Hello,

We need a six-axis collaborative robot arm for light assembly and for loading small machines. It will stand upright on benches where people work without a fence. We expect to sell 600 a year.

It must carry 3 kg, with the load's centre up to 100 mm off the tool face, at a reach of 625 mm from the shoulder joint to the wrist centre. Each joint should reach at least 160°/s. The base and the tool must each turn at least 300° either way, with no leads outside the arm to snag. It must return to a taught point within 0.1 mm. Two people have to hang it on a bench without a hoist, so keep it under 18 kg.

If it touches someone it must notice and stop, within ISO/TS 15066. If the power fails, it must hold its load. Workshops are dusty and sometimes splashed: IP54, 5 to 40 °C.

It has to fit what we already have:
- The benches have four M6 bolts on a 126 mm circle, and two 6 mm dowels 126 mm apart on a line 10 mm off centre.
- Tools follow ISO 9409-1-50-4-M6. Their lead has an eight-pole M8 plug, and needs 24 V at 0.5 A, four switched outputs and two analogue inputs.
- Our control cabinet stands apart. Through one six-pole M23 plug it gives 48 V DC (150 W on average, 600 W at peak), a separately switched 48 V stop line and CAN.

Your shop and its suppliers can weld, press, bend and cut sheet, mill, turn and grind, print prototypes, mould plastics and rubber, extrude, forge, cast by the usual methods, coat, and build circuit boards.

Please send us a proposal.

Regards

The designer's answer:

**What each joint has to lift**

The worst pose is the arm level, with the wrist turned so that the load lies as far out as it can. The wrist's first joint sits 522.5 mm from the shoulder. From there the load is 102.5 mm along one axis and 194 mm along the next (94 mm to the tool face, then 100 mm), so √(102.5² + 194²) = 219 mm. The load hangs at 742 mm.

With estimated masses, the shoulder needs 9.81 × (0.7 × 0.14 + 2.2 × 0.266 + 1.1 × 0.35 + 3.0 × 0.5225 + 1.5 × 0.57 + 0.3 × 0.64 + 3 × 0.742) = 58 N m. The same sum gives 28 N m at the elbow and 7.5 N m at the first wrist joint. The second wrist joint sees about 6 N m. The base joint lifts nothing when the arm stands upright, but it bears the whole tilting moment and swings the whole arm.

**One joint in three sizes**

I could build each link as its own casting with a drive inside, or make a T-shaped joint module and couple modules together. The module wins: it is built and tested on a bench, and can be replaced whole. One size throughout would be simplest, but six large modules at 3.1 kg are 18.6 kg before any tube or base, over the limit. So there are three sizes: two large (base and shoulder), one medium (elbow) and three small (wrist).

The links follow from the reach: 266 + 256.5 + 102.5 = 625 mm. The elbow steps the forearm back by 110.5 mm, so that it can fold beside the upper arm.

A planetary reducer with 3 arcminutes of lash would let the wrist centre wander by 0.00087 × 625 = 0.5 mm, five times the allowance. I take strain wave reducers, ratio 101, each with its own crossed roller bearing. The wave generator is bonded to the shaft, since a keyed fit would bring lash back.

The motors are frameless, with hollow shafts. Allowing 70 % efficiency:

- Large: (1.0 − 0.08 seal drag) × 101 × 0.7 = 65 N m, rated 64, against 58.
- Medium: (0.5 − 0.05) × 101 × 0.7 = 32 N m, rated 32, against 28.
- Small: (0.2 − 0.035) × 101 × 0.7 = 11.7 N m, rated 10, against 7.5.

I design for 185°/s, which is 185 / 6 × 101 = 3,114 rpm at a motor good for 3,200.

Two absolute encoders sit behind each motor, one on the rotor and one on a tube that brings the output angle back. The output's 19 bits resolve 2π / 2¹⁹ × 742 = 0.009 mm at the load.

**Leads through the middle**

An outside lead would have to wrap round the base, and is ruled out anyway. Inside, a tube of 12, 10 or 8 mm bore, fixed to the output, runs through each rotor. A supply wire, a return wire and a signal lead go from the base connector through all the boards in seven sections. Each has its own small plug, so finished leads can be threaded. Rubber clamps and grommets, the base connector and a tie at the tool hold the ends of the lengths that twist, and each branch has a loop of slack.

Each joint has its own round drive board under its cap. In the three larger joints an aluminium block takes the transistors' heat to the encoder plate, and aluminium posts take it on towards the housing.

**Holding when the power goes**

A friction brake strong enough to hold the shoulder needs a coil that can lift its whole clamping spring. I prefer a small solenoid that only keeps a pin lifted. When the stop line opens, a spring drops the pin between the four fingers of a star on the rotor. The star is clamped between friction linings, so that a hard stop slips instead of breaking the gear. At the large joint it slips at 59 N × 0.35 × 2 faces × 19.3 mm × 101 = 81 N m, above the load and below the 100 N m peak.

The price is that the arm sinks before it catches. One finger pitch is 90° / 101 = 0.89°, or 11.5 mm at the load from the shoulder alone and 22 mm with the elbow and first wrist joint, plus any slip. Whether your work allows that is still for you to say.

**Housings, links and the joints between them**

The housings are A356, gravity die cast and heat treated, with 3 mm walls at the electronics end. At 600 to 1,800 of a size each year a permanent die is worth having, while a pressure die suits longer runs, and its trapped gas hinders heat treatment. Draft is 2° on the cores, and every bearing and motor seat is bored afterwards. The branch meets the barrel in heavy corners, so the large die has two copper chills there.

The base is cast in the same way, and the elbow round a sand core, because a steel core can't be drawn out of a bend. The two arm tubes are turned 6061: 70 mm outside with a 5 mm wall, and 64 mm with 7 mm. The caps are moulded PC-ABS.

Flanges with axial screws would stand outside the barrels. Instead, each plug enters a socket and is held by radial cone-point screws under a silicone band. The plug's seats lie 0.3 mm further out than the screws, so that each cone pulls the shoulder tight. Twelve M4 screws at about 950 N each keep a large shoulder shut up to 12 × 950 × 41.75 mm / 2 = 238 N m. The eight M3 of a small one, at 750 N, hold to 95 N m.

Grease stays in behind two lip seals and two O-rings. Dust and splashes are kept out by a foam gasket at each cap, ridges on the bands, and an acetal ring that rubs on each turning mouth.

**Assembly and service**

The stator is bonded into the housing, then come rotor, rear plate, reducer, output flange with its tube, brake, encoders and board. The tested modules are coupled from the base outwards, each wired through its empty branch window just before it goes on. Caps and bottom plate close last. A board can be reached by taking off one cap's three or four screws. A motor means uncoupling the module.

**Against the brief**

- Payload and reach: the reach is met, 625 mm. The load takes 7.5 of 10 N m at the wrist, but 58 of 64 at the shoulder and 28 of 32 at the elbow are too close for estimated masses and efficiency: weighed parts and a heat run at 40 °C must bear them out, or these joints need stronger motors. The small motor's 0.2 N m and the reducers' torque and tilting limits need their suppliers' confirmation.
- Speed: 185°/s against 160 is met only with a scanner, and not at every joint at once. On your unfenced benches the cap under contact leaves the stretched shoulder 19°/s, a miss; whether you can add scanners is still to be asked. Base and shoulder at peak torque and full speed would draw 2 × 100 × 3.23 = 646 W before losses, above the cabinet's 600 W, so the controller must plan moves within that. Average power is to be tested.
- Turning: met, ±360° against ±300° at base and tool. The life of the twisting leads is to be tested.
- Mass: met. The modules' 2 × 3.1 + 2.2 + 3 × 1.5 kg and about 3 kg of base and links make 16 kg, against 18.
- Repeatability: to be tested. It relies on pilots with only 0.01 to 0.05 mm of play between housing, reducer and rear plate, which are demanding to make.
- Contact: to be tested. I sense it from motor current without torque sensors, so gear and seal friction hide light touches. The shoulder alone can swing the load at 3.23 × 0.742 = 2.4 m/s, so near people the controller lets no point of the arm or load pass 0.25 m/s, about a tenth of that. With the arm stretched this leaves the shoulder 0.25 / 0.742 = 0.34 rad/s, or 19°/s, which costs cycle time. The arm can't sense who is near, so the cap always holds, unless a safety scanner at the bench tells the controller that nobody is within reach. Force and pressure measurements to ISO/TS 15066 must confirm or correct the cap before the arm is released.
- Holding: met at rest, with slip at 81, 43 and 17 N m against 58, 28 and 7.5. The sinking is to be tested. If the power fails as the stretched arm swings down at full speed, its inertia of 3.4 kg m² and the rotor's, about 1.4 through the gear, hold ½ × 4.8 × 3.23² = 25 J. These meet only 81 − 58 = 23 N m to spare, so the shoulder could slip 1.1 rad, or 62°, before gear friction is counted. The controller must limit downward speed to suit, and that limit isn't worked out yet. At full speed the pin needs √(2 × 1.7 mm × 3 g / 0.8 N) = 3.6 ms, and one gap gives it 3.6 ms at the large joints but only 3.5 ms at the elbow and 3.4 ms at the wrists, so it may catch late. The drives therefore ramp down before the stop line opens on an emergency stop; a plain power failure gives no such help. A pin that misses a gap comes to rest on the next finger, and from there needs only √(2 × 1.2 mm × 3 g / 0.8 N) = 3.0 ms, so it should catch one gap later, 0.89° further on. That catch is to be tested at full speed on a wrist joint; if it fails, the star needs narrower fingers.
- IP54 and 5 to 40 °C: to be tested.
- Bench and tool: met. The base takes four M6 bolts on 126 mm and the dowels 126 mm apart, 10 mm off centre; the flange has four M6 threads on 50 mm and an eight-pole M8 socket. The tool board gives 12 or 24 V at 0.8 A, with the four outputs and two inputs.
- Cabinet: plug, supply and signals match. Still to be confirmed is that it can hold the stop line closed for up to 0.5 s while the drives ramp down, and absorb the energy that they return, since the arm has no braking resistor.

Two weak spots remain. There are no hard stops, and with the elbow folded far the wrist can meet the shoulder's cap or the base, so the controller must keep the links apart. And the large housing's lower corner is about 19 mm thick but fed through 12 mm, so its solidification should be simulated before the die is cut, and the first castings X-rayed there.

design.py (build123d, millimetres) builds the pieces and their assembly, and ends with product, the parts list, where each made piece names the folder of its shop programs. Part 1 of 3:

FILE: design.py
"""Six-axis collaborative arm: 3 kg payload, 625 mm reach, 16 kg."""

import math
from collections import defaultdict
from dataclasses import dataclass
from functools import cache

from build123d import *


# Links
SHOULDER_HEIGHT = 157
UPPER_ARM_REACH = 266
ELBOW_OFFSET = 110.5
FOREARM_REACH = 256.5
TOOL_REACH = 94
POSE = {"J1": 0, "J2": -45, "J3": 90, "J4": -45, "J5": 45, "J6": 0}  # degrees from the stretched, upright arm
TRAVEL = {"J1": 360, "J2": 175, "J3": 175, "J4": 175, "J5": 175, "J6": 360}  # no hard stops; the controller also keeps the folded links apart
JOINT_SPEED = 185
RATIO = 101  # 202 teeth on the output ring, 200 on the fixed flexspline

# Threads and fits. Screws and posts take threadlocker, which also seals them; the cap screws have a nylon patch instead, for the plastic's sake.
PITCH = {2: 0.4, 2.5: 0.45, 3: 0.5, 4: 0.7, 6: 1, 8: 1}
CLEARANCE = {2: 2.4, 2.5: 2.9, 3: 3.4}
CAP_HEAD = {2: (3.8, 1.5), 2.5: (4.5, 2), 3: (5.5, 2.5)}  # across, key
PAN_HEAD, CROSS = (5.6, 2.4), (3, 0.7, 1.7)  # ISO 7045 M3: across, high; its recess: across, wide, deep
COUNTERSINK = 6.72  # ISO 10642 M3
CONE_POINT = {3: (0.75, 1.5), 4: (1, 2)}  # ISO 4027, 90 degrees: across the tip, key
CAP_SCREWS = {  # ISO 4762: thread, length
    "Reducer screw": (3, 25), "Long reducer screw": (3, 30), "Output screw": (3, 20), "Plate screw": (3, 12), "Bracket screw": (3, 16),
    "Inlet screw": (2.5, 8), "Board screw": (3, 6), "Clamp screw": (2, 10), "Head screw": (2, 10),
}
PAN_SCREW, BOTTOM_SCREW, BLOCK_SCREW, HUB_SET_SCREW, RING_SET_SCREW, STUD, LONG_STUD = 12, 10, 16, 6, 3, 5, 8
DRILL_POINT, REAM_STOCK, REAM_RUNOUT = 118, 0.2, 1
LEAD_IN = 0.5
EDGE_BREAK = 0.3
SLIP, SPIGOT, PILOT, BOND = 0.04, 0.08, 0.01, 0.05  # play on the diameter; the pilots, bored and finish-turned to H6/g5, keep the wave generator in line with its reducer
CAM_BOND = 0.02  # on the diameter; retaining compound fills it and the gap at the flat, so that the wave generator has no lash
PRESS, TUBE_PRESS, LIGHT_PRESS = 0.05, 0.04, 0.01  # on the diameter

# Skin of the joint modules
BARREL_STEP, WAVE_FOOT = 0.5, 1.5
BRANCH_BLEND = 3
SEAM_SLOPE = 15
RIM_HEIGHT, RIM_FLARE = 1.2, 6
BEAD = ((RIM_HEIGHT, -1), (1.1, 2.5), (0.8, 3.7), (0.2, 4.6), (-1.2, 5.6))  # proud of the barrel, above the seam
BEAD_HOLLOW = ((1.8, 0), (2, 3), (3.6, 6.5))  # inside the barrel, above the seam
CAP_WALL, CAP_DRAFT, CAP_ROUND = 2.2, 1.5, 6
CAP_BEVEL_R, CAP_BEVEL_Z, CAP_BEVEL_BLEND, CAP_DISC = 6, 2, 3, 1.5
FACET_DROP, FACET_SLOPE = 7, 45  # a flat on each side of a wrist cap's edge starts so far under its face
NOTCH_R, NOTCH_DEPTH, NOTCH_FLARE, NOTCH_DRAFT, NOTCH_BLEND = 4, 3.2, 12, 5, 0.8
CAP_BOSS_R, CAP_BLEND = 3.4, 0.8
CAP_RIB_T, CAP_RIB_W, CAP_RIB_REACH, CAP_RIB_PLAY, CAP_RIB_DRAFT = 1.1, 1.8, 2, 0.15, 0.5
BAND_EDGE = 1.2
BAND_STRETCH, RIDGE = 1.6, 0.4  # on the diameter; a sealing ridge's free height
ALIGN_BACK, ALIGN_SPOT_D, ALIGN_SPOT, ALIGN_HOLE = 3.5, 6, 0.3, 3.2

# Couplings: a plug in a socket, with radial cone-point screws in the collar, under the band
# Each cone runs in until it bears on the inner flank of its seat, wherever that lies, and wedges the plug's shoulder onto the collar.
# At 1 N m an M4 draws 950 N, and at 0.6 N m an M3 750 N: by size the shoulder stays shut to 240, 210 or 95 N m, and grips against 210, 185 or 75 N m of torque.
PLUG_DEPTH, SOCKET_DEPTH = 7, 8
COUPLER_FOOT, COUPLER_SINK = 0.7, 0.3  # the screws' threads above the seam, and their ends below the collar's face
DRAW = 0.3  # the seats lie this much further out than the screws; the two jigs and the thread's float stray by 0.2 together
SEAT_PILOT_D, SEAT_PILOT = 1.6, 2.5
KEY_PIN_D, KEY_PIN_L, KEY_Z, KEY_SLOT_FOOT = 3, 8, 2.7, 0.8
SLIDE_FLANGE, SLIDE_SLEEVE, SLIDE_PLAY = 3, 3, 0.3

# Inside of the housings
HOUSING_WALL = 3
CAST_STOCK, CORE_DRAFT, CORE_BLEND = 1.2, 2, 2.5
CHILL_D, UPPER_CHILL_ANGLE, LOWER_CHILL_ANGLE = 30, 65, -55  # copper inserts in the core of the stator's bore, behind the branch's two crotches
WINDOW_W, WINDOW_H, WINDOW_DROP = 18, 10, 1
GROMMET_GRIP, GROMMET_FLANGE, GROMMET_WAIST, GROMMET_GAP, GROMMET_SLIT = 0.3, 1.2, 4.2, 9, 0.4
CLAMP_GRIP, CLAMP_LIP, CLAMP_WEB = 0.3, 0.7, 2
GEAR_TAP, PLATE_TAP, SHORT_TAP, TAP_RUNOUT = 10, 8, 7, 2
CAP_GASKET, CAP_REBATE, CAP_GASKET_W = 3, 2, 2.9

# Reducer, motor and output flange
GEAR_INSET, GEAR_RIM = 4, 3  # output face inside the mouth; bolt circle inside the rim
FLEX_FLANGE, FLEX_WALL, ROLLER = 3, 0.5, 1.5
CAM_START, CAM_END = 2.5, 12.5  # wave generator hub, above the output face
CORD, CORD_GROOVE_W, CORD_GROOVE = 1, 1.4, 0.8
SEAL_W, SEAL_RING, SEAL_GRIP, SEAL_RELIEF, BEARING_LIP = 4, 4, 0.15, 0.1, 1.5
STATOR_SLOTS, ROTOR_POLES, AIR_GAP, STATOR_LEDGE, STATOR_YOKE = 12, 14, 0.5, 1.8, 3
SHAFT_FLAT, ROTOR_STOP = 0.7, 1.2
SPRING_WAVES, PRELOAD_SET, END_FLOAT = 4, 0.6, 0.25
RING_PILOT, TUBE_SEAT, TUBE_STOP, TUBE_HUB, TUBE_FLAT, TUBE_FLAT_W = 2, 10, 1, 3.5, 0.4, 3
LINER_WALL, LINER_FLARE, LINER_BARB, LINER_PLAY, LINER_SLIT = 0.4, 2, 0.6, 0.05, 0.5
REAR_PLATE_T, SKIRT_WALL, SKIRT_GAP, SKIRT_NOTCH, LEAD_SLOT = 6, 2, 0.5, 6, 8

# Brake, encoders and board, in heights above the rear plate
CLAMP_Z, CLAMP_T, LINING_T, STAR_T, WASHER_T = 1, 2, 0.5, 1.2, 0.5
SPRING_GAP, SPRING_FREE, BRAKE_TURNS, BRAKE_WAVES, SPRING_BITE = 2.8, 8.5, 3, 3.5, 0.3  # the brake's spring: fitted and free height; drawn so far into each seat
HUB_FOOT = CLAMP_Z + CLAMP_T
STAR_Z = HUB_FOOT + LINING_T
WASHER_Z = STAR_Z + STAR_T + LINING_T
HUB_Z = WASHER_Z + WASHER_T + SPRING_GAP
HUB_TOP, HUB_FLAT, HUB_FLANGE, TRACK_T, TRACK_W = 15, 1, 1.2, 1.5, 3.5
TRACK_Z = HUB_Z + HUB_FLANGE
SET_SCREW_Z = 12.8
CLAMP_SEAT, CLAMP_HEAD_D = CLAMP_Z + CAP_SCREWS["Clamp screw"][1], 4.3
STAR_FINGERS, FINGER_W, STAR_RIM, STAR_PLAY = 4, 7, 1.5, 0.15
PIN_D, PIN_GAP, PIN_STROKE, ARMATURE_D, ARMATURE_Z, ARMATURE_L = 4, 0.5, 2, 7, 18, 7
POLE_CONE, POLE_TIP_D = 60, 1.5  # the armature's end and the pole that it enters
PIN_Z = STAR_Z + STAR_T + PIN_GAP
SOLENOID_D, SOLENOID_Z, SOLENOID_L, SOLENOID_NOSE = 13, 11, 16, 8
BRACKET_IN, BRACKET_OUT, BRACKET_W, BRACKET_ROUND = 6, 7.5, 23, 3  # from the pin
BRACKET_FEET, BRACKET_SCREWS, BRACKET_HOLE = (1, 5), (4.5, 8.5), 3.2  # outward from the pin, and to each side
LOWER_POST, UPPER_POST, CAP_POST, POST_AF = 16, 10, 35, 5
ENCODER_PLATE_T, TUBE_BEARING_W, TUBE_BEARING_FLANGE, TUBE_BEARING_RIM = 4, 4, 0.8, 0.75
PLATE_TOP = LOWER_POST + ENCODER_PLATE_T
HEAD_L, HEAD_W, HEAD_T, MOTOR_HEAD_T, HEAD_SCREWS, READ_GAP = 11, 18, 3, 4, (7.5, 6), 0.5
BOARD_Z, BOARD_T = PLATE_TOP + UPPER_POST, 1.6
TUBE_TOP = BOARD_Z - 1.5
RING_SCREW_Z = TUBE_TOP - 1.8

# Heat block under the arm drives' transistors; x runs out through the motor's socket
BLOCK_X, BLOCK_Y, BLOCK_MITRE = (-4, 20), (-29.5, -21.6, -13.5), 20  # its ends; the foot's two sides and the tongue's tip
BLOCK_H, TONGUE_T, BLOCK_SCREWS = 9, 3.4, ((1, -25.5), (10, -25.5))
PAD_L, PAD_W, PAD_T, PAD_X = 20, 8, 1.2, 7

# Degrees round a joint, from its branch
PLATE_SCREW_ANGLES = (15, 105, 195, 285)
POST_ANGLES = (90, 210, 330)
CLAMP_ANGLES = (0, 120, 240)
MOTOR_ANGLE, BRAKE_ANGLE, ENCODER_ANGLE, TUBE_ANGLE = 120, 150, 255, 22
ENCODER_SIDE = 5.5

# Wires
BUS_WIRE, BUS_PITCH, BUS_FINISHES = 1.7, 1.8, ("red plastic", "white plastic", "black plastic")  # in a row: 48 V, the three-core signal lead, 0 V
BUS_BEND, BEND_RATIO, PLUG_TAIL = 5.6, 3.3, 0.4
BUS_OUT, BUS_DROP, BUS_SLOPE = 4, 3, 48  # through the window, to a corner outside the barrel and below the rear plate's top
TUBE_FAN, SIGNAL_ARCH = (-26, 0, 26), 14.1  # each wire's turn toward its socket; the signal lead arches over the clamp
LOOP_DROP, LOOP_W, LOOP_FOOT = 10, 15, 13.2  # the slack in each branch
BASE_LOOP, BASE_BEND = 30, 12
BRAKE_WIRE, RIBBON, WIRE_GAP = 0.9, 0.8, 0.1

# Base: four M6 bolts on 126 and two 6 mm dowels
BASE_D, BASE_RIM, BASE_NECK, BASE_BLEND, BASE_DRAFT = 140, 20, 80, 20, 1.5
FOOT_PCD, FOOT_HOLE, FOOT_HEIGHT, FOOT_SPOT_D, FOOT_SPOT = 126, 6.6, 10, 14, 1  # the spot face takes an ISO 7089 washer
FOOT_ANGLES = (45, 135, 225, 315)
SCOOP_BACK, SCOOP_W, SCOOP_L, SCOOP_FLARE = 7.5, 14, 20, 18  # its flat back, from the bolt and across
SCOOP_DRAFT, SCOOP_ROUND, SCOOP_BLEND, SCOOP_CORNER = 1.5, 4, 2, 1.6
DOWEL_D, DOWEL_SPAN, DOWEL_OFFSET, DOWEL_DEPTH, DOWEL_SLOT = 6, 126, 10, 8, 1
BASE_ROOM_R, BASE_ROOM_KNEE = 51, 50
BOTTOM_D, BOTTOM_T, BOTTOM_RECESS, BOTTOM_PLAY, BOTTOM_PCD, BOTTOM_SCREWS = 117, 3, 3.4, 0.2, 108, 6
BOTTOM_GASKET, BOTTOM_GASKET_D, BOTTOM_REBATE = 1, 115, 0.8  # the plate seats on the ledge round the rebate
INLET_Z, INLET_FACE, INLET_SQUARE, INLET_SCREWS, INLET_HOLE, INLET_T, INLET_TAIL = 26, 60, 26, 19.8, 20, 3, 12  # M23 square flange
INLET_THREAD, INLET_BOLT_HOLE, INLET_PAD, INLET_PAD_ROUND = 23, 2.7, 28, 3.5

# Tubes and elbow
UPPER_ARM_D, UPPER_ARM_FLARES = 70, (18, 14)
FOREARM_D, FOREARM_FLARE = 64, 12
FLARE_BLEND = 8
ELBOW_FACE, ELBOW_THROAT, ELBOW_WALL = 51.5, 3, 5

# Tool flange: ISO 9409-1-50-4-M6
TOOL_SPIGOT_D, TOOL_SPIGOT, TOOL_RECESS_D, TOOL_RECESS, RECESS_ROUND = 63, 8, 31.5, 11, 5
TOOL_PCD, TOOL_HOLE_DEPTH, TOOL_ROUND, SPIGOT_BLEND = 50, 6, 1.5, 2
TOOL_LINE_Z, TOOL_LINE_W, TOOL_LINE = -9.5, 0.5, 0.3
TOOL_SCREW_ANGLES, TOOL_PORT_ANGLE = (45, 135, 225, 315), 180
PORT_BACK, PORT_TIP, PORT_D, PORT_L, PORT_SPOT_D, PORT_SPOT, PORT_THREAD = 24, 50.5, 11.5, 11, 10, 0.5, 10
TOOL_ROOM_D, TOOL_FLOOR = 56, 14
TOOL_BOARD_R, TOOL_POST, TOOL_POST_R, TOOL_POST_ANGLES, TOOL_BUS_ANGLE = 26.5, 6, 20, (0, 120, 240), 60
TOOL_TAILS, TOOL_TABS, TOOL_LOOP = -2, 6, 19.5
PIGTAIL_D, PIGTAIL_BEND, PIGTAIL_NOTCH_R, PIGTAIL_NOTCH_W = 1.8, 6, 22, 7  # the connector's two leads, and the board's notch that passes them
TIE_X, TIE_SPAN, TIE_HOLE, TIE_W, TIE_T, TIE_HEAD = 11.5, 8.4, 2.8, 2.5, 1, 4


def sin(degrees):
    return math.sin(math.radians(degrees))


def cos(degrees):
    return math.cos(math.radians(degrees))


def tan(degrees):
    return math.tan(math.radians(degrees))


@dataclass(frozen=True)
class Connector:
    """A socket and its keyed plug, from the side unless it is upright. The origin is the foot of the mouth, and the lead leaves along +x."""

    name: str
    series: str
    width: float
    depth: float
    height: float
    plug: float
    pitch: float
    blade: tuple = ()  # of a flat tab that stands on edge: long, wide
    upright: bool = False
    spare: int = 0  # empty ways, which lie to one side of the lead

    level = property(lambda c: TAB_Z if c.blade else c.height / 2)  # of the lead, above the board
    engaged = property(lambda c: c.blade[0] if c.blade else c.depth - 1.5)


# Connectors under the caps. Each bus wire has a plug of its own, which passes the narrowest cable tube
SUPPLY_TAB = Connector("Supply", "quick-connect tab 4.8 x 0.8, 20 A", 2.8, 9.4, 6.2, 7.5, 5, (6.4, 4.8))
RETURN_TAB = Connector("Return", "quick-connect tab 2.8 x 0.8, 14 A", 2.8, 8, 4.4, 7, 5, (5.5, 2.8))
SIGNAL_LINK = Connector("Signal", "JST GH, 3 ways, 1 A", 7, 4, 4.2, 2.5, 1.25)
ARM_MOTOR = Connector("Arm motor", "Amass MR30, 3 ways, 15 A", 11.5, 11, 5.2, 7, 3.5)
WRIST_MOTOR = Connector("Wrist motor", "Molex Pico-Lock 2.0, 4 ways, 6.5 A", 12, 7.6, 2, 2.5, 2, spare=1)
BRAKE_LINK = Connector("Brake", "JST GH, 4 ways, 1 A", 8.3, 4, 4.2, 2.5, 1.25)  # also takes the winding's thermistor
ENCODER_LINK = Connector("Encoder", "JST SH, 6 ways, 1 A", 8, 4.2, 2.9, 2, 1)
TOOL_LINK = Connector("Tool lead", "JST SH upright, 5 ways, 1 A", 7, 4.2, 2.9, 2, 1, upright=True)  # this plug and the next pass the core of the port's M8 thread
TOOL_SUPPLY = Connector("Tool supply", "JST SH upright, 3 ways, 1 A", 5, 4.2, 2.9, 2, 1, upright=True)
TAB_Z, TAB_T, TAB_FOOT = 4.6, 0.8, 1.2
BUS = (SUPPLY_TAB, SIGNAL_LINK, RETURN_TAB)
CONNECTORS = (*BUS, ARM_MOTOR, WRIST_MOTOR, BRAKE_LINK, ENCODER_LINK, TOOL_LINK, TOOL_SUPPLY)


@dataclass(frozen=True)
class Drive:
    """A round drive board."""

    name: str
    r: float
    post_r: float
    notch_r: float
    branch_fan: tuple
    motor: Connector
    motor_wire: float

    @property
    def lead_r(self):
        """Leads rise past the edge at this radius."""
        return self.r + 1.3


ARM_DRIVE = Drive("Arm drive board", 37, 33, 36.5, (35, 0, -55), ARM_MOTOR, 1.6)
WRIST_DRIVE = Drive("Wrist drive board", 32, 28, 30, (30, 0, -45), WRIST_MOTOR, 1.3)
THREE_SCREWS, FOUR_SCREWS = (60, 180, 300), (45, 135, 225, 315)
POST_NOTCH_R, BOARD_BORE_R = 3.6, 7.5
LEAD_NOTCH_L, LEAD_NOTCH_W, LEAD_NOTCH_ROUND = 12, 9, 1


@dataclass(frozen=True)
class Size:
    """A joint module. The origin is where the branch's axis (+x) crosses the joint's; the cap is at +z."""

    name: str
    d: float  # at the mouth and the branch
    mouth: float
    branch: float
    seam: float
    top: float
    wave: float
    band: float
    cap_r: float
    cap_angles: tuple
    collar_d: float
    collar: float
    plug_d: float
    couplers: int
    coupler: tuple  # thread, length
    gear: int
    gear_d: float
    gear_l: float
    race_l: float
    flex_d: float
    ring_d: float
    ring_l: float
    ring_pcd: float
    gear_screws: int
    gear_screw: str
    ring_screws: int
    stator_d: float
    stator_bore: float
    stack: float
    end_turns: float
    bearing: str
    journal_d: float
    bearing_d: float
    bearing_w: float
    shaft_bore: float
    clip: tuple  # groove diameter, thickness
    preload_t: float
    brake_t: float
    brake_newtons: float
    tube_stock: float
    tube_d: float
    tube_bore: float
    tube_bearing: str
    tube_bearing_d: float
    track_r: float
    drive: Drive
    motor_torque: float
    motor_peak: float
    rated: float
    peak: float

    # Radii
    r = property(lambda s: s.d / 2 + BARREL_STEP)
    room_r = property(lambda s: s.r - HOUSING_WALL)
    gear_r = property(lambda s: (s.gear_d + PILOT) / 2)
    gear_screw_r = property(lambda s: s.gear_d / 2 - GEAR_RIM)
    race_r = property(lambda s: s.ring_d / 2 + GEAR_RIM)
    pocket_r = property(lambda s: s.ring_pcd / 2 + GEAR_RIM)
    stator_r = property(lambda s: (s.stator_d + BOND) / 2)
    seal_r = property(lambda s: s.journal_d / 2 + SEAL_RING)
    journal_r = property(lambda s: (s.journal_d + LIGHT_PRESS) / 2)
    seal_track_r = property(lambda s: (s.journal_d - SEAL_RELIEF) / 2)
    bearing_r = property(lambda s: s.bearing_d / 2)
    lip_r = property(lambda s: s.journal_d / 2 + 3)
    hub_r = property(lambda s: s.bearing_d / 2 + 2.5)
    seat_r = property(lambda s: s.journal_d / 2 - 0.5)
    seat_fit_r = property(lambda s: s.seat_r - PILOT / 2)
    cam_seat_r = property(lambda s: s.seat_r - CAM_BOND / 2)
    nose_r = property(lambda s: s.journal_d / 2 - 1.5)
    body_r = property(lambda s: s.journal_d / 2 + 1.25)
    boss_r = property(lambda s: s.track_r - TRACK_W)
    clamp_screw_r = property(lambda s: (s.seat_r + s.boss_r) / 2)
    plate_screw_r = property(lambda s: s.room_r - 3.25)
    sink_r = property(lambda s: (s.plug_d - s.collar_d + CONE_POINT[s.coupler[0]][0]) / 2 + COUPLER_SINK + s.coupler[1] + DRAW)
    band_bore = property(lambda s: (s.collar_d - BAND_STRETCH) / 2)
    pin_r = property(lambda s: s.track_r + 1 + SOLENOID_D / 2)
    head_r = property(lambda s: s.boss_r + 0.8)

    # Heights
    output_z = property(lambda s: GEAR_INSET - s.mouth)
    gear_z = property(lambda s: s.output_z + s.gear_l)
    gear_tap = property(lambda s: CAP_SCREWS[s.gear_screw][1] - s.race_l - FLEX_FLANGE + 2)
    front_z = property(lambda s: s.gear_z + SEAL_W + BEARING_LIP)
    stack_z = property(lambda s: s.front_z + s.bearing_w + 1.5)
    stack_top = property(lambda s: s.stack_z + s.stack)
    skirt_z = property(lambda s: s.stack_top + SKIRT_GAP)
    rear_z = property(lambda s: s.stack_top + 2)
    spring_z = property(lambda s: s.rear_z + s.bearing_w + s.preload_t + END_FLOAT)
    seat_z = property(lambda s: s.stack_top + s.end_turns + 1)
    deck = property(lambda s: s.seat_z + REAR_PLATE_T)
    window_z = property(lambda s: s.deck - WINDOW_DROP + WINDOW_H / 2)
    coupling_z = property(lambda s: -s.mouth - s.band)
    tube_z = property(lambda s: s.output_z - SEAL_W - TUBE_SEAT)


LARGE = Size(
    "Large", d=97, mouth=58, branch=60, seam=39, top=68, wave=31, band=9, cap_r=41.5, cap_angles=FOUR_SCREWS,
    collar_d=87, collar=7, plug_d=80, couplers=12, coupler=(4, 5),
    gear=20, gear_d=90, gear_l=28.5, race_l=17, flex_d=51, ring_d=70, ring_l=7.5, ring_pcd=62, gear_screws=12, gear_screw="Long reducer screw", ring_screws=16,
    stator_d=78, stator_bore=50, stack=23, end_turns=5, motor_torque=1, motor_peak=1.5, rated=64, peak=100,
    bearing="6805", journal_d=25, bearing_d=37, bearing_w=7, shaft_bore=17, clip=(22.9, 1.2), preload_t=0.5, brake_t=0.4, brake_newtons=59,
    tube_stock=16, tube_d=15, tube_bore=12, tube_bearing="F6702", tube_bearing_d=21, track_r=21, drive=ARM_DRIVE)
MEDIUM = Size(
    "Medium", d=87, mouth=53, branch=53, seam=34, top=64, wave=28, band=9, cap_r=36.5, cap_angles=THREE_SCREWS,
    collar_d=77, collar=7, plug_d=70, couplers=12, coupler=(4, 5),
    gear=17, gear_d=80, gear_l=26.5, race_l=16, flex_d=43, ring_d=60, ring_l=6.5, ring_pcd=54, gear_screws=12, gear_screw="Long reducer screw", ring_screws=16,
    stator_d=65, stator_bore=38, stack=16, end_turns=5, motor_torque=0.5, motor_peak=0.9, rated=32, peak=60,
    bearing="6804", journal_d=20, bearing_d=32, bearing_w=7, shaft_bore=14.5, clip=(18, 1.2), preload_t=0.4, brake_t=0.3, brake_newtons=35,
    tube_stock=13.5, tube_d=12, tube_bore=10, tube_bearing="F6701", tube_bearing_d=18, track_r=19, drive=ARM_DRIVE)
SMALL = Size(
    "Small", d=75, mouth=44.5, branch=48, seam=31, top=61, wave=25, band=10, cap_r=30, cap_angles=THREE_SCREWS,
    collar_d=67, collar=6, plug_d=60, couplers=8, coupler=(3, 5),
    gear=14, gear_d=70, gear_l=23.5, race_l=14, flex_d=35, ring_d=50, ring_l=6, ring_pcd=44, gear_screws=8, gear_screw="Reducer screw", ring_screws=8,
    stator_d=50, stator_bore=30, stack=12, end_turns=4, motor_torque=0.2, motor_peak=0.46, rated=10, peak=30,
    bearing="6803", journal_d=17, bearing_d=26, bearing_w=5, shaft_bore=11, clip=(15.2, 1), preload_t=0.3, brake_t=0.2, brake_newtons=15.5,
    tube_stock=10.2, tube_d=10, tube_bore=8, tube_bearing="F6700", tube_bearing_d=15, track_r=17, drive=WRIST_DRIVE)
SIZES = (LARGE, MEDIUM, SMALL)

BASE_HEIGHT = SHOULDER_HEIGHT + LARGE.coupling_z
UPPER_ARM_L = UPPER_ARM_REACH - LARGE.branch - MEDIUM.branch
FOREARM_L = FOREARM_REACH - ELBOW_FACE - SMALL.branch
ELBOW_MOUTH = ELBOW_OFFSET + MEDIUM.coupling_z
TOOL_L = TOOL_REACH + SMALL.coupling_z
TOOL_BOARD_Z = TOOL_FLOOR + TOOL_POST - TOOL_L

# A coupling's frame lies on the seam, with z out of the socket and x toward the alignment screw.
BASE_COUPLING = Pos(0, 0, BASE_HEIGHT) * Rot(0, 0, 90)
ELBOW_IN = Pos(0, 0, ELBOW_MOUTH)
ELBOW_OUT = Location(Plane((ELBOW_FACE, 0, 0), (0, 0, -1), (1, 0, 0)))
INLET = Location(Plane((0, INLET_FACE, INLET_Z), (1, 0, 0), (0, 1, 0)))
FLIP = Rot(180, 0, 0)
UP = (Align.CENTER, Align.CENTER, Align.MIN)
DOWN = (Align.CENTER, Align.CENTER, Align.MAX)


# ---------------------------------------------------------------- Places and shared features


def branch_coupling(s):
    return Location(Plane((s.branch, 0, 0), (0, 0, 1), (1, 0, 0)))


def evenly(count, start=0):
    return [start + 360 * k / count for k in range(count)]


def circle_of(r, angles, z=0):
    """Upright places on a bolt circle, each with x outward."""
    return [Rot(0, 0, a) * Pos(r, 0, z) for a in angles]


def radial(r, angles, z):
    """Places round a barrel, each with z outward."""
    return [place * Rot(0, 90, 0) for place in circle_of(r, angles, z)]


def coupler_places(s, r, draw=0):
    return radial(r, evenly(s.couplers, 180 / s.couplers), COUPLER_FOOT + s.coupler[0] / 2 + draw)


def key_place(s, r):
    return radial(r, [0], KEY_Z)[0]


def align_place(r):
    return radial(r, [0], -ALIGN_BACK)[0]


def pin_place(s):
    return circle_of(s.pin_r, [BRAKE_ANGLE])[0]


def head_place(s, z):
    return Rot(0, 0, ENCODER_ANGLE) * Pos(s.head_r, 0, z)


STAGE = Rot(0, 0, MOTOR_ANGLE)  # the frame of the power stage and its heat block
BLOCK_HOLES = [Pos(x, y) for x, y in BLOCK_SCREWS]
BRACKET_HOLES = [Pos(BRACKET_SCREWS[0], side * BRACKET_SCREWS[1]) for side in (-1, 1)]
HEAD_HOLES = [Pos(HEAD_SCREWS[0], side * HEAD_SCREWS[1]) for side in (-1, 1)]
INLET_HOLES = circle_of(INLET_SCREWS / 2 / cos(45), FOUR_SCREWS)
BOTTOM_HOLES = circle_of(BOTTOM_PCD / 2, evenly(BOTTOM_SCREWS))


def section(*corners):
    """A half section about z, from corners (r, z), (r, z, chamfer, size) or (r, z, fillet, radius)."""
    with BuildSketch(Plane.XZ) as half:
        Polygon(*[corner[:2] for corner in corners], align=None)
        for r, z, finish, size in (corner for corner in corners if corner[2:]):
            finish(half.vertices().sort_by_distance((r, z, 0))[0], size)
    return half.sketch


def led(r, z, size=LEAD_IN):
    """A corner with a lead-in."""
    return r, z, chamfer, size


def ring_section(inner, outer, bottom, top):
    return section((inner, bottom), (outer, bottom), (outer, top), (inner, top))


def ridge(r, z, way):
    """Corners of a sealing ridge on a flat face, from the inside outward."""
    return [(r - RIDGE, z), (r, z + way * RIDGE), (r + RIDGE, z)]


def flatted(r, flat):
    """A circle with a flat that lies so far from its centre, toward -x."""
    with BuildSketch() as plan:
        Circle(r)
        with Locations((-flat, 0)):
            Rectangle(r, 2 * r, align=(Align.MAX, Align.CENTER), mode=Mode.SUBTRACT)
    return plan.sketch


def scoop_plan(r, flare, length):
    """A round-ended notch that widens along +x."""
    x, y = -r * sin(flare), r * cos(flare)
    mouth = y + (length - x) * tan(flare)
    with BuildSketch() as plan:
        with BuildLine():
            ThreePointArc((x, y), (-r, 0), (x, -y))
            Polyline((x, -y), (length, -mouth), (length, mouth), (x, y))
        make_face()
    return plan.sketch


def point_depth(d):
    return d / 2 / tan(DRILL_POINT / 2)


@cache
def blind_thread(d, depth):
    """A tapped hole from z = 0 downward, with the drill's run-out and point."""
    core, end = (d - PITCH[d]) / 2, -depth - TAP_RUNOUT
    with BuildPart() as hole:
        revolve(section((0, 0), (d / 2, 0), (d / 2, -depth), (core, -depth), (core, end), (0, end - point_depth(2 * core))))
    return hole.part


@cache
def blind_ream(d, depth):
    """A reamed hole from z = 0 downward, with the drill's run-out and point."""
    core, end = (d - REAM_STOCK) / 2, -depth - REAM_RUNOUT
    with BuildPart() as hole:
        revolve(section((0, 0), (d / 2, 0), (d / 2, -depth), (core, -depth), (core, end), (0, end - point_depth(2 * core))))
    return hole.part


@cache
def counterbore(d, depth, head_d, head_depth):
    with BuildPart() as hole:
        revolve(section((0, 1), (head_d / 2, 1), (head_d / 2, -head_depth), (d / 2, -head_depth), (d / 2, -depth), (0, -depth)))
    return hole.part


def cut(tool, places):
    with Locations(*places):
        add(tool, mode=Mode.SUBTRACT)


def drill(d, depth, places):
    if places:
        with Locations(*places):
            Cylinder(d / 2, depth, align=DOWN, mode=Mode.SUBTRACT)


def add_collar(s, at):
    """The collar and socket that take a plug."""
    with Locations(at):
        add(collar_ring(s))
    cut(socket_bore(s), [at])


@cache
def collar_ring(s):
    with BuildPart() as ring:
        revolve(section((0, 0), (s.collar_d / 2, 0), (s.collar_d / 2, s.collar), (0, s.collar)))
    return ring.part


@cache
def socket_bore(s):
    r = s.plug_d / 2
    with BuildPart() as bore:
        revolve(section((0, -SOCKET_DEPTH), (r, -SOCKET_DEPTH), (r, s.collar - LEAD_IN), (r + LEAD_IN, s.collar), (0, s.collar)))
    return bore.part


@cache
def coupler_seat(s):
    """The countersunk dimple in a plug that a coupling screw's cone bears in."""
    r = SEAT_PILOT_D / 2
    with BuildPart() as seat:
        revolve(section((0, 0), (s.sink_r, 0), (r, r - s.sink_r), (r, -SEAT_PILOT), (0, -SEAT_PILOT - point_depth(SEAT_PILOT_D))))
    return seat.part


def drill_collar(s, at, keyed=False):
    """An alignment screw clocks the coupling or, where it is keyed, a pin under the band."""
    drill(s.coupler[0], (s.collar_d - s.plug_d) / 2 + 1, [at * p for p in coupler_places(s, s.collar_d / 2)])
    if keyed:
        with Locations(at * Pos(0, 0, KEY_SLOT_FOOT)):
            Box(s.d / 2, ALIGN_HOLE, s.collar, align=(Align.MIN, Align.CENTER, Align.MIN), mode=Mode.SUBTRACT)
    else:
        cut(counterbore(3, (s.d - s.plug_d) / 2 + 1, ALIGN_SPOT_D, ALIGN_SPOT), [at * align_place(s.d / 2)])


def drill_plug(s, at, keyed=False):
    wall = s.plug_d / 2 - s.pocket_r + 1
    cut(coupler_seat(s), [at * p for p in coupler_places(s, s.plug_d / 2, DRAW)])
    if keyed:
        drill(KEY_PIN_D - 2 * LIGHT_PRESS, wall, [at * key_place(s, s.plug_d / 2)])
    else:
        drill(ALIGN_HOLE, wall, [at * align_place(s.plug_d / 2)])


# ---------------------------------------------------------------- Housings, caps and bands


def seam_plane(s, rise=0):
    return Plane((0, 0, s.seam + rise), (cos(SEAM_SLOPE), 0, sin(SEAM_SLOPE)), (-sin(SEAM_SLOPE), 0, cos(SEAM_SLOPE)))


def seam_oval(s, r, rise):
    """Where a barrel of radius r meets the sloping seam, moved up by rise."""
    with BuildSketch(seam_plane(s, rise)) as oval:
        Ellipse(r / cos(SEAM_SLOPE), r)
    return oval.sketch


@cache
def housing_skin(s, stock=0):
    """The solid T, with stock on the mouth and the seam."""
    bottom, foot = -s.mouth - stock, WAVE_FOOT - s.mouth
    with BuildPart() as skin:
        with Locations((0, 0, bottom)):
            Cylinder(s.r, s.top - bottom, align=UP)
        with BuildSketch(Plane.YZ):
            Circle(s.d / 2)
        extrude(amount=s.branch)
        fillet([e for e in skin.edges() if e.geom_type not in (GeomType.LINE, GeomType.CIRCLE)], BRANCH_BLEND)
        with BuildPart(mode=Mode.SUBTRACT):  # the wavy step above the mouth
            with BuildSketch(Plane.XZ):
                with BuildLine():
                    Spline((-s.r - 1, foot), (0, -s.wave), (s.r + 1, foot))
                    Polyline((s.r + 1, foot), (s.r + 1, bottom - 1), (-s.r - 1, bottom - 1), (-s.r - 1, foot))
                make_face()
            extrude(amount=s.r + 1, both=True)
            Cylinder(s.d / 2, 4 * s.mouth, mode=Mode.SUBTRACT)
        rim = s.r + RIM_HEIGHT
        loft([seam_oval(s, s.r - EDGE_BREAK, -RIM_FLARE), seam_oval(s, rim, -LEAD_IN), seam_oval(s, rim, stock + 1)], ruled=True)
        split(bisect_by=seam_plane(s, stock), keep=Keep.BOTTOM)
    return skin.part


@cache
def branch_hollow(s):
    """The cored room between the socket and the barrel."""
    tip, r = s.branch + s.collar + CAST_STOCK, s.plug_d / 2 - CAST_STOCK
    with BuildPart() as hollow:
        with Locations(Rot(0, 90, 0)):
            Cone(r - tip * tan(CORE_DRAFT), r, tip, align=UP)
        Cylinder(s.r, 2 * s.d, rotation=(0, 0, 180), mode=Mode.SUBTRACT)
        fillet([e for e in hollow.edges() if e.geom_type not in (GeomType.LINE, GeomType.CIRCLE)], CORE_BLEND)
    return hollow.part


def winding_trough(s):
    """Corners of the cast trough that clears the stator's end turns, from the hub outward."""
    floor, shoulder = s.stack_z - s.end_turns - 1, s.stator_d / 2 - STATOR_LEDGE
    return [(s.hub_r, s.front_z + s.bearing_w), (s.hub_r + 0.4, floor, fillet, 1), (shoulder - 0.5, floor, fillet, 1), (shoulder, s.stack_z)]


@cache
def make_housing(s):
    at = branch_coupling(s)
    with BuildPart() as housing:
        add(housing_skin(s))
        add_collar(s, at)
        add(branch_hollow(s), mode=Mode.SUBTRACT)
        revolve(section(  # seats of reducer, seal, front bearing, stator and rear plate
            (0, -s.mouth), (s.gear_r + LEAD_IN, -s.mouth), (s.gear_r, LEAD_IN - s.mouth), (s.gear_r, s.gear_z),
            led(s.seal_r, s.gear_z), (s.seal_r, s.gear_z + SEAL_W), (s.lip_r, s.gear_z + SEAL_W),
            (s.lip_r, s.front_z), (s.bearing_r, s.front_z), led(s.bearing_r, s.front_z + s.bearing_w),
            *winding_trough(s), (s.stator_r, s.stack_z), led(s.stator_r, s.seat_z),
            (s.room_r, s.seat_z), (s.room_r, s.top), (0, s.top)), mode=Mode.SUBTRACT)
        with BuildSketch(Plane.YZ.offset(s.room_r - 2)):  # the harness's window
            with Locations((0, s.window_z)):
                SlotOverall(WINDOW_W, WINDOW_H)
        extrude(amount=HOUSING_WALL + 4, mode=Mode.SUBTRACT)
        cut(blind_thread(3, s.gear_tap), [p * FLIP for p in circle_of(s.gear_screw_r, evenly(s.gear_screws), s.gear_z)])
        cut(blind_thread(3, PLATE_TAP), circle_of(s.plate_screw_r, PLATE_SCREW_ANGLES, s.seat_z))
        drill_collar(s, at)
    return housing.part


def cap_section(s, wall):
    """The cap's outside, or with a wall its inside; the wrist caps have a bevelled edge round a raised disc."""
    low, top = s.seam - (s.r + 3) * tan(SEAM_SLOPE), s.top - wall
    r = s.r - wall - (top - low) * tan(CAP_DRAFT)
    if s is SMALL:
        foot, disc = s.top - CAP_DISC - CAP_BEVEL_Z - 0.4 * wall, r - CAP_BEVEL_R
        face = [(disc, top, fillet, CAP_BLEND)] if wall else [(disc, top - CAP_DISC, fillet, EDGE_BREAK), (disc - CAP_DISC * tan(NOTCH_DRAFT), top, fillet, LEAD_IN)]
        edge = [(r + (top - foot) * tan(CAP_DRAFT), foot, fillet, CAP_BEVEL_BLEND - wall / 2), *face]
    else:
        edge = [(r, top, fillet, CAP_ROUND - wall)]
    return section((0, low), (s.r - wall, low), *edge, (0, top))


def cut_facets(s, wall):
    if s is SMALL:
        r = s.r - (s.top - FACET_DROP - s.seam + (s.r + 3) * tan(SEAM_SLOPE)) * tan(CAP_DRAFT)
        for side in (-1, 1):
            facet = Plane((0, side * r, s.top - FACET_DROP), z_dir=(0, side * sin(FACET_SLOPE), cos(FACET_SLOPE)))
            split(bisect_by=facet.offset(-wall), keep=Keep.BOTTOM)


def cut_notches(s, wall):
    for place in circle_of(s.cap_r, s.cap_angles, s.top - NOTCH_DEPTH - wall):
        extrude(place * scoop_plan(NOTCH_R + wall, NOTCH_FLARE, 12), NOTCH_DEPTH + wall + 1, dir=(0, 0, 1), taper=-NOTCH_DRAFT, mode=Mode.SUBTRACT)


def notch_rims(s, skin):
    """The edges where the notches' walls run out into the cap's face."""
    floor = s.top - NOTCH_DEPTH
    walls = [f for f in skin.faces() if abs(f.bounding_box().min.Z - floor) < 0.01 and abs(f.normal_at().Z - sin(NOTCH_DRAFT)) < 0.01]
    edges = [e for wall in walls for e in wall.edges()]
    return [e for e in edges if sum(map(e.is_same, edges)) == 1 and e.center().Z > floor + 0.01]


@cache
def cap_skin(s):
    with BuildPart() as skin:
        revolve(cap_section(s, 0))
        loft([seam_oval(s, s.r + proud, rise) for proud, rise in BEAD], ruled=True)
        split(bisect_by=seam_plane(s), keep=Keep.TOP)
        cut_facets(s, 0)
        cut_notches(s, 0)
        if s is not SMALL:
            fillet(notch_rims(s, skin), NOTCH_BLEND)
    return skin.part


@cache
def cap_room(s):
    """The hollow with its screw bosses and the gasket's rebate."""
    foot, root, flare = s.deck + CAP_POST, s.top - NOTCH_DEPTH - CAP_WALL + 0.05, CAP_BOSS_R + 2 * CAP_BLEND
    with BuildPart() as boss:
        revolve(section((0, foot), (CAP_BOSS_R - 0.2, foot), (CAP_BOSS_R, root, fillet, CAP_BLEND), (flare, root), (flare, root + 1), (0, root + 1)))
    with BuildPart() as room:
        revolve(cap_section(s, CAP_WALL))
        cut_facets(s, CAP_WALL)
        cut_notches(s, CAP_WALL)
        bosses = [place.position for place in circle_of(s.cap_r, s.cap_angles, s.top - CAP_WALL)]
        fillet([e for e in room.edges().group_by(Axis.Z)[-1] if min((e.center() - at).length for at in bosses) < 2 * NOTCH_R], CAP_BLEND)
        loft([seam_oval(s, s.r - inset, rise) for inset, rise in BEAD_HOLLOW], ruled=True)
        cut(boss.part, circle_of(s.cap_r, s.cap_angles))
        loft([seam_oval(s, s.r - 0.05, -1), seam_oval(s, s.r - 0.2, CAP_REBATE / cos(SEAM_SLOPE))], ruled=True)
        with Locations(*circle_of(s.cap_r, s.cap_angles, foot)):
            Cone(CLEARANCE[3] / 2 + 0.1, CLEARANCE[3] / 2, s.top - NOTCH_DEPTH - foot, align=UP)
    return room.part


@cache
def cap_ribs(s):
    """Three ribs reach past the gasket into the housing's bore, and centre the cap."""
    outer, inner, top = s.room_r - CAP_RIB_PLAY, s.room_r - CAP_RIB_PLAY - CAP_RIB_W, s.top
    with BuildPart() as ribs:
        for angle in POST_ANGLES:
            seam = s.seam + s.room_r * cos(angle) * tan(SEAM_SLOPE)
            tip, root = seam - CAP_RIB_REACH, seam + CAP_REBATE + 0.6
            with BuildPart() as rib:
                with BuildSketch(Plane.XY.offset(tip).rotated((0, 0, angle))):
                    with Locations((inner, 0)):
                        Rectangle(2 * HOUSING_WALL, CAP_RIB_T, align=(Align.MIN, Align.CENTER))
                extrude(amount=top - tip, taper=-CAP_RIB_DRAFT)
                revolve(section((0, tip), led(outer, tip), (outer, root), (s.r, root), (s.r, top), (0, top)), mode=Mode.INTERSECT)
        revolve(cap_section(s, CAP_WALL / 2), mode=Mode.INTERSECT)
        cut_facets(s, CAP_WALL / 2)
    return ribs.part


@cache
def make_cap(s):
    with BuildPart() as cap:
        add(cap_skin(s))
        add(cap_room(s), mode=Mode.SUBTRACT)
        add(cap_ribs(s))
    return cap.part


def make_cap_gasket(s):
    """Self-adhesive closed-cell EPDM foam in the cap's rebate; drawn free, and squeezed by a third."""
    r = s.r - 0.2
    with BuildPart() as gasket:
        with BuildSketch():
            Ellipse(r / cos(SEAM_SLOPE), r)
            Ellipse(r / cos(SEAM_SLOPE) - CAP_GASKET_W, r - CAP_GASKET_W, mode=Mode.SUBTRACT)
        extrude(amount=CAP_GASKET)
    return gasket.part


def grommet_place(s):
    """On the harness's corner outside the window, with z up along the wires."""
    return Pos(s.r + BUS_OUT, 0, s.deck - BUS_DROP) * Rot(0, BUS_SLOPE - 90, 0)


GROMMET_FACE = Rot(0, 90 - BUS_SLOPE, 0) * Pos(-BUS_OUT, 0, BUS_DROP - WINDOW_DROP + WINDOW_H / 2)  # the window's middle on the barrel, with x outward


@cache
def grommet_way():
    """The wires' slot, the slit that they are pressed in by, and the gap between the ears where they bend up."""
    with BuildPart() as way:
        with BuildSketch():
            SlotCenterToCenter(2 * BUS_PITCH, BUS_WIRE, rotation=90)
            Rectangle(2 * WINDOW_H, GROMMET_SLIT, align=(Align.MIN, Align.CENTER))
        extrude(amount=2 * WINDOW_H)
        with Locations(GROMMET_FACE * Pos(-HOUSING_WALL, 0)):
            Box(2 * WINDOW_H, GROMMET_GAP, 6 * WINDOW_H, align=(Align.MAX, Align.CENTER, Align.CENTER))
    return way.part

@cache
def make_harness_grommet():
    """Drawn free. Once the plugs are through the empty window, it is opened at its slit, put over the wires and pushed in.
    The window squeezes it onto them, which relieves the plugs; two ears catch behind the wall."""
    face = Plane(GROMMET_FACE * Plane.YZ.location)
    with BuildPart() as grommet:
        for start, length, proud in ((0, GROMMET_FLANGE, GROMMET_FLANGE), (0, -GROMMET_WAIST, GROMMET_GRIP), (-GROMMET_WAIST, -GROMMET_FLANGE, GROMMET_FLANGE)):
            with BuildSketch(face.offset(start)):
                SlotOverall(WINDOW_W + 2 * proud, WINDOW_H + 2 * proud)
            extrude(amount=length)
        with Locations(GROMMET_FACE * Pos(-HOUSING_WALL, 0, WINDOW_DROP - WINDOW_H / 2 + GROMMET_GRIP)):  # clears the rear plate
            Box(WINDOW_H, 2 * WINDOW_W, WINDOW_H, align=(Align.MAX, Align.CENTER, Align.MAX), mode=Mode.SUBTRACT)
        add(grommet_way(), mode=Mode.SUBTRACT)
    return grommet.part


def make_harness_clamp():
    """Drawn free. It goes over the wires by its slit, and the board's bore squeezes it onto them: their twist ends here, short of the plugs."""
    r, top = BOARD_BORE_R, BOARD_T + CLAMP_LIP
    with BuildPart() as clamp:
        revolve(section(
            (0, 0), (r - 1.2, 0), (r - 0.9, -CLAMP_LIP), (r + CLAMP_GRIP, -CLAMP_LIP), (r + CLAMP_LIP, 0), (r + CLAMP_GRIP, 0), (r + CLAMP_GRIP, BOARD_T),
            (r + GROMMET_FLANGE, BOARD_T), (r + GROMMET_FLANGE - 0.1, top), (r - 1.2, top), (r - 2, CLAMP_WEB), (0, CLAMP_WEB)))
        with BuildSketch():
            SlotCenterToCenter(2 * BUS_PITCH, BUS_WIRE, rotation=90)
            Rectangle(GROMMET_SLIT, 2 * r, align=(Align.CENTER, Align.MIN))
        extrude(amount=2 * top, both=True, mode=Mode.SUBTRACT)
    return clamp.part


def unstretched(*corners):
    """A band's section as moulded, from its corners as fitted: on the collar all of it lies further out by half the stretch."""
    return section(*[(r - BAND_STRETCH / 2, *rest) for r, *rest in corners])


def make_joint_band(s):
    """Drawn free; fitted, it is flush with the barrel. It covers the screws of a turning seam; its two ridges seal, and press the slide ring on the housing's mouth with some 40 N."""
    bore, middle, top = s.collar_d / 2, (s.collar_d + s.d) / 4, s.band - SLIDE_FLANGE
    with BuildPart() as band:
        revolve(unstretched((bore, 0), *ridge(middle, 0, -1), (s.d / 2, 0), led(s.d / 2, top), *reversed(ridge(middle, top, 1)), (bore, top)))
    return band.part


def make_tube_band(s):
    """Drawn free; fitted, it runs flush from the barrel to the tube's flare, and its ridges seal on the middles of the seam face and of the tube's shoulder."""
    bore = s.collar_d / 2
    with BuildPart() as band:
        revolve(unstretched((bore, 0), *ridge((s.collar_d + s.d) / 4, 0, -1), (s.d / 2, 0), (s.d / 2, LEAD_IN),
                            (bore + BAND_EDGE, s.collar), *reversed(ridge(bore + BAND_EDGE / 2, s.collar, 1)), (bore, s.collar)))
    return band.part


def slide_ring_section(s):
    """Its face rubs on the housing's mouth."""
    inner, sleeve, top = s.collar_d / 2 + 0.1, s.gear_d / 2 - SLIDE_PLAY, SLIDE_FLANGE + SLIDE_SLEEVE
    return section((inner, 0), (s.d / 2, 0), (s.d / 2, SLIDE_FLANGE), (sleeve, SLIDE_FLANGE), led(sleeve, top, EDGE_BREAK), (inner, top))


def make_slide_ring(s):
    with BuildPart() as ring:
        revolve(slide_ring_section(s))
    return ring.part


# ---------------------------------------------------------------- Base, tubes, elbow and tool flange


@cache
def base_skin():
    rim, neck, floor = BASE_D / 2, LARGE.d / 2, FOOT_HEIGHT + FOOT_SPOT
    with BuildPart() as scoop:
        with BuildSketch() as plan:
            back, mouth = SCOOP_W / 2, SCOOP_W / 2 + SCOOP_L * tan(SCOOP_FLARE)
            Polygon((-SCOOP_BACK, -back), (SCOOP_L - SCOOP_BACK, -mouth), (SCOOP_L - SCOOP_BACK, mouth), (-SCOOP_BACK, back), align=None)
            fillet(plan.vertices().group_by(Axis.X)[0], SCOOP_ROUND)
        extrude(amount=BASE_NECK - floor, taper=-SCOOP_DRAFT)
        fillet(scoop.edges().group_by(Axis.Z)[0].sort_by(Axis.X)[:-1], SCOOP_CORNER)
    with BuildPart() as skin:
        revolve(section(
            (0, 0), (rim, 0), (rim - BASE_RIM * tan(BASE_DRAFT), BASE_RIM, fillet, BASE_BLEND),
            (neck + (BASE_HEIGHT - BASE_NECK) * tan(BASE_DRAFT), BASE_NECK, fillet, BASE_BLEND), (neck, BASE_HEIGHT), (0, BASE_HEIGHT)))
        cut(scoop.part, circle_of(FOOT_PCD / 2, FOOT_ANGLES, floor))
        fillet([e for e in skin.edges() if e.geom_type not in (GeomType.LINE, GeomType.CIRCLE)], SCOOP_BLEND)
    return skin.part


@cache
def base_room():
    throat, low, high = LARGE.plug_d / 2 - 2 * CAST_STOCK, -CAST_STOCK, BASE_HEIGHT + LARGE.collar + CAST_STOCK
    with BuildPart() as room:
        revolve(section(
            (0, low), (BASE_ROOM_R, low), (BASE_ROOM_R - BASE_ROOM_KNEE * tan(CORE_DRAFT), BASE_ROOM_KNEE, fillet, BASE_BLEND),
            (throat, BASE_NECK), (throat - (high - BASE_NECK) * tan(CORE_DRAFT), high), (0, high)))
    return room.part


def dowel_place(side):
    return Pos(side * DOWEL_SPAN / 2, DOWEL_OFFSET) * FLIP


@cache
def make_base():
    with BuildPart() as base:
        add(base_skin())
        add_collar(LARGE, BASE_COUPLING)
        add(base_room(), mode=Mode.SUBTRACT)
        Cylinder(BOTTOM_D / 2 + BOTTOM_PLAY, BOTTOM_RECESS, align=UP, mode=Mode.SUBTRACT)
        Cylinder(BOTTOM_GASKET_D / 2 + BOTTOM_PLAY, BOTTOM_RECESS + BOTTOM_REBATE, align=UP, mode=Mode.SUBTRACT)
        cut(blind_thread(3, PLATE_TAP), [Pos(0, 0, BOTTOM_RECESS + BOTTOM_REBATE) * p * FLIP for p in BOTTOM_HOLES])
        cut(counterbore(FOOT_HOLE, 2 * FOOT_HEIGHT, FOOT_SPOT_D, FOOT_SPOT), circle_of(FOOT_PCD / 2, FOOT_ANGLES, FOOT_HEIGHT + FOOT_SPOT))
        cut(blind_ream(DOWEL_D, DOWEL_DEPTH), [dowel_place(-1)])
        with BuildSketch():
            with Locations((DOWEL_SPAN / 2, DOWEL_OFFSET)):
                SlotCenterToCenter(DOWEL_SLOT, DOWEL_D)
        extrude(amount=DOWEL_DEPTH, mode=Mode.SUBTRACT)
        with BuildSketch(Plane(INLET)):
            RectangleRounded(INLET_PAD, INLET_PAD, INLET_PAD_ROUND)
        extrude(amount=BASE_D / 2 - INLET_FACE, mode=Mode.SUBTRACT)
        drill(INLET_HOLE, INLET_HOLE, [INLET])
        cut(blind_thread(2.5, SHORT_TAP), [INLET * p for p in INLET_HOLES])
        drill_collar(LARGE, BASE_COUPLING)
    return base.part


def make_bottom_plate():
    with BuildPart() as plate:
        Cylinder(BOTTOM_D / 2, BOTTOM_T, align=UP)
        with Locations(*[p * FLIP for p in BOTTOM_HOLES]):
            CounterSinkHole(CLEARANCE[3] / 2, COUNTERSINK / 2, counter_sink_angle=90)
    return plate.part


def make_bottom_gasket():
    with BuildPart() as gasket:
        with BuildSketch():
            Circle(BOTTOM_GASKET_D / 2)
            Circle(BASE_ROOM_R - 2, mode=Mode.SUBTRACT)
            with Locations(*BOTTOM_HOLES):
                Circle(CLEARANCE[3] / 2, mode=Mode.SUBTRACT)
        extrude(amount=BOTTOM_GASKET)
    return gasket.part


def tube_end(s, d, flare):
    """Corners from a plug's tip to the end of its flare, with the seam at z = 0."""
    plug = (s.plug_d - SPIGOT) / 2
    return [led(s.pocket_r, -PLUG_DEPTH), led(plug, -PLUG_DEPTH), (plug, s.collar), (s.collar_d / 2 + BAND_EDGE, s.collar), (d / 2, flare, fillet, FLARE_BLEND)]


def far_end(corners, length):
    return [(r, length - z, *finish) for r, z, *finish in reversed(corners)]


def upper_arm_section():
    low, high = UPPER_ARM_FLARES
    step = LARGE.pocket_r - MEDIUM.pocket_r
    return section(*tube_end(LARGE, UPPER_ARM_D, low), *far_end(tube_end(MEDIUM, UPPER_ARM_D, high), UPPER_ARM_L),
                   (MEDIUM.pocket_r, LARGE.collar + step), (LARGE.pocket_r, LARGE.collar))


def make_upper_arm():
    with BuildPart() as arm:
        revolve(upper_arm_section())
        drill_plug(LARGE, Pos())
        drill_plug(MEDIUM, Pos(0, 0, UPPER_ARM_L) * FLIP)
    return arm.part


def forearm_section():
    end = tube_end(SMALL, FOREARM_D, FOREARM_FLARE)
    return section(*end, *far_end(end, FOREARM_L))


def make_forearm():
    with BuildPart() as arm:
        revolve(forearm_section())
        drill_plug(SMALL, Pos(), keyed=True)
        drill_plug(SMALL, Pos(0, 0, FOREARM_L) * FLIP)
    return arm.part


@cache
def elbow_bend(hollow=False, past=0):
    """Circles that fan about the throat, with a straight at each end."""
    pivot = Vector(MEDIUM.d / 2 + ELBOW_THROAT, 0, SMALL.d / 2 + ELBOW_THROAT)
    ends = [(s.d - s.plug_d) / 2 + CAST_STOCK for s in (MEDIUM, SMALL)]
    rings = []
    for angle in range(0, 91, 10):
        t = angle / 90
        ease = t * t * (3 - 2 * t)
        r = (MEDIUM.d + (SMALL.d - MEDIUM.d) * ease) / 2
        wall = ends[0] + (ends[1] - ends[0]) * ease
        wall += (ELBOW_WALL - wall) * sin(2 * angle) ** 2
        out = Vector(-cos(angle), 0, -sin(angle))
        rings.append((Plane(pivot + out * (ELBOW_THROAT + r), -out, (sin(angle), 0, -cos(angle))), r - wall * hollow))
    with BuildPart() as bend:
        for plane, r in rings:
            with BuildSketch(plane):
                Circle(r)
        loft()
        for (plane, r), length in ((rings[0], pivot.Z - ELBOW_MOUTH - past), (rings[-1], ELBOW_FACE - pivot.X + past)):
            with BuildSketch(plane):
                Circle(r)
            extrude(amount=length)
    return bend.part


@cache
def make_elbow():
    with BuildPart() as elbow:
        add(elbow_bend())
        add(elbow_bend(hollow=True, past=1), mode=Mode.SUBTRACT)
        add_collar(MEDIUM, ELBOW_IN)
        add_collar(SMALL, ELBOW_OUT)
        drill_collar(MEDIUM, ELBOW_IN)
        drill_collar(SMALL, ELBOW_OUT, keyed=True)
    return elbow.part


def tool_flange_section():
    s, face, shoulder = SMALL, -TOOL_L, TOOL_SPIGOT - TOOL_L
    return section(
        (0, face + TOOL_RECESS), (TOOL_RECESS_D / 2, face + TOOL_RECESS, fillet, RECESS_ROUND), led(TOOL_RECESS_D / 2, face, 0.8), led(TOOL_SPIGOT_D / 2, face),
        (TOOL_SPIGOT_D / 2, shoulder, fillet, SPIGOT_BLEND), (s.d / 2, shoulder, fillet, TOOL_ROUND), (s.d / 2, 0), (s.collar_d / 2, 0), (s.collar_d / 2, s.collar),
        led(s.plug_d / 2, s.collar), (s.plug_d / 2, -SOCKET_DEPTH), (TOOL_ROOM_D / 2, -SOCKET_DEPTH), (TOOL_ROOM_D / 2, face + TOOL_FLOOR), (0, face + TOOL_FLOOR))


TOOL_GROOVE = SMALL.d / 2 - TOOL_LINE, TOOL_LINE_Z, TOOL_LINE_Z + TOOL_LINE_W  # the fine line round the barrel: radius, bottom, top
PORT = radial(SMALL.d / 2, [TOOL_PORT_ANGLE], PORT_BACK - TOOL_L)[0]


def make_tool_flange():
    with BuildPart() as flange:
        revolve(tool_flange_section())
        revolve(ring_section(TOOL_GROOVE[0], SMALL.d, *TOOL_GROOVE[1:]), mode=Mode.SUBTRACT)
        cut(blind_thread(6, TOOL_HOLE_DEPTH), [p * FLIP for p in circle_of(TOOL_PCD / 2, TOOL_SCREW_ANGLES, -TOOL_L)])
        cut(blind_ream(DOWEL_D, TOOL_HOLE_DEPTH), [p * FLIP for p in circle_of(TOOL_PCD / 2, [TOOL_PORT_ANGLE], -TOOL_L)])
        cut(counterbore(8, (SMALL.d - TOOL_ROOM_D) / 2 + 1, PORT_SPOT_D, PORT_SPOT), [PORT])
        cut(blind_thread(3, SHORT_TAP), circle_of(TOOL_POST_R, TOOL_POST_ANGLES, TOOL_FLOOR - TOOL_L))
        drill_collar(SMALL, Pos())
    return flange.part


# ---------------------------------------------------------------- Made pieces inside the joints


def clip_groove(s):
    """The circlip groove's radius, bottom and top."""
    top = s.output_z + CAM_START
    return s.clip[0] / 2, top - s.clip[1] - 0.1, top


def rotor_shaft_section(s):
    """The front bearing passes over the seal's track without touching it."""
    journal, bore, nose_z, end = s.journal_r, s.shaft_bore / 2, s.output_z - SEAL_W + 0.5, s.deck + HUB_TOP
    seat, cam_z, front_top = s.seat_fit_r, s.output_z + CAM_END, s.front_z + s.bearing_w
    return section(
        led(bore, nose_z, EDGE_BREAK), led(s.nose_r, nose_z), (s.nose_r, s.output_z), led(s.cam_seat_r, s.output_z, EDGE_BREAK), (s.cam_seat_r, cam_z),
        led(s.seal_track_r, cam_z, EDGE_BREAK - SEAL_RELIEF), (s.seal_track_r, s.front_z - LEAD_IN), (journal, s.front_z),
        (journal, front_top), led(s.body_r, front_top, EDGE_BREAK), (s.body_r, s.stack_top),
        (s.body_r + 1, s.stack_top), (s.body_r + 1, s.stack_top + ROTOR_STOP), (s.body_r, s.stack_top + ROTOR_STOP), (s.body_r, s.rear_z),
        (journal, s.rear_z), led(journal, s.deck + HUB_FOOT, EDGE_BREAK), (seat, s.deck + HUB_FOOT), led(seat, end), led(bore, end, EDGE_BREAK))


def shaft_flats(s):
    """From and to of the flats that drive the wave generator and the brake."""
    return (s.output_z - 1, s.output_z + CAM_END), (s.deck + CLAMP_Z - 0.5, s.deck + HUB_TOP + 1)


def make_rotor_shaft(s):
    r, bottom, top = clip_groove(s)
    with BuildPart() as shaft:
        revolve(rotor_shaft_section(s))
        revolve(ring_section(r, s.body_r, bottom, top), mode=Mode.SUBTRACT)
        for start, end in shaft_flats(s):
            with Locations((SHAFT_FLAT - s.seat_r, 0, start)):
                Box(2, s.journal_d, end - start, align=(Align.MAX, Align.CENTER, Align.MIN), mode=Mode.SUBTRACT)
    return shaft.part


def rear_plate_section(s):
    rim, skirt, inner = s.room_r - EDGE_BREAK, s.stator_r - PILOT / 2, s.stator_d / 2 - SKIRT_WALL
    return section(
        led(s.lip_r, s.deck, EDGE_BREAK), led(rim, s.deck), led(rim, s.seat_z), (skirt, s.seat_z), led(skirt, s.skirt_z), (inner, s.skirt_z),
        (inner, s.rear_z), led(s.bearing_d / 2, s.rear_z), (s.bearing_d / 2, s.spring_z), (s.lip_r, s.spring_z))


def lead_slot(s):
    """The radii of the ends' centres of the slot that the motor's leads pass."""
    return s.stator_d / 2 - LEAD_SLOT / 2, s.room_r - 2 - LEAD_SLOT / 2


def deck_threads(s, z):
    """For the cap's posts, the board's posts and the brake's bracket."""
    return [*circle_of(s.cap_r, s.cap_angles, z), *circle_of(s.drive.post_r, POST_ANGLES, z), *(Pos(0, 0, z) * pin_place(s) * hole for hole in BRACKET_HOLES)]


def skirt_notches(s):
    """Where threads come through over the skirt."""
    middle = (s.stator_d - SKIRT_WALL) / 2
    return [place for place in deck_threads(s, s.seat_z) if abs(math.hypot(place.position.X, place.position.Y) - middle) < SKIRT_NOTCH / 2]
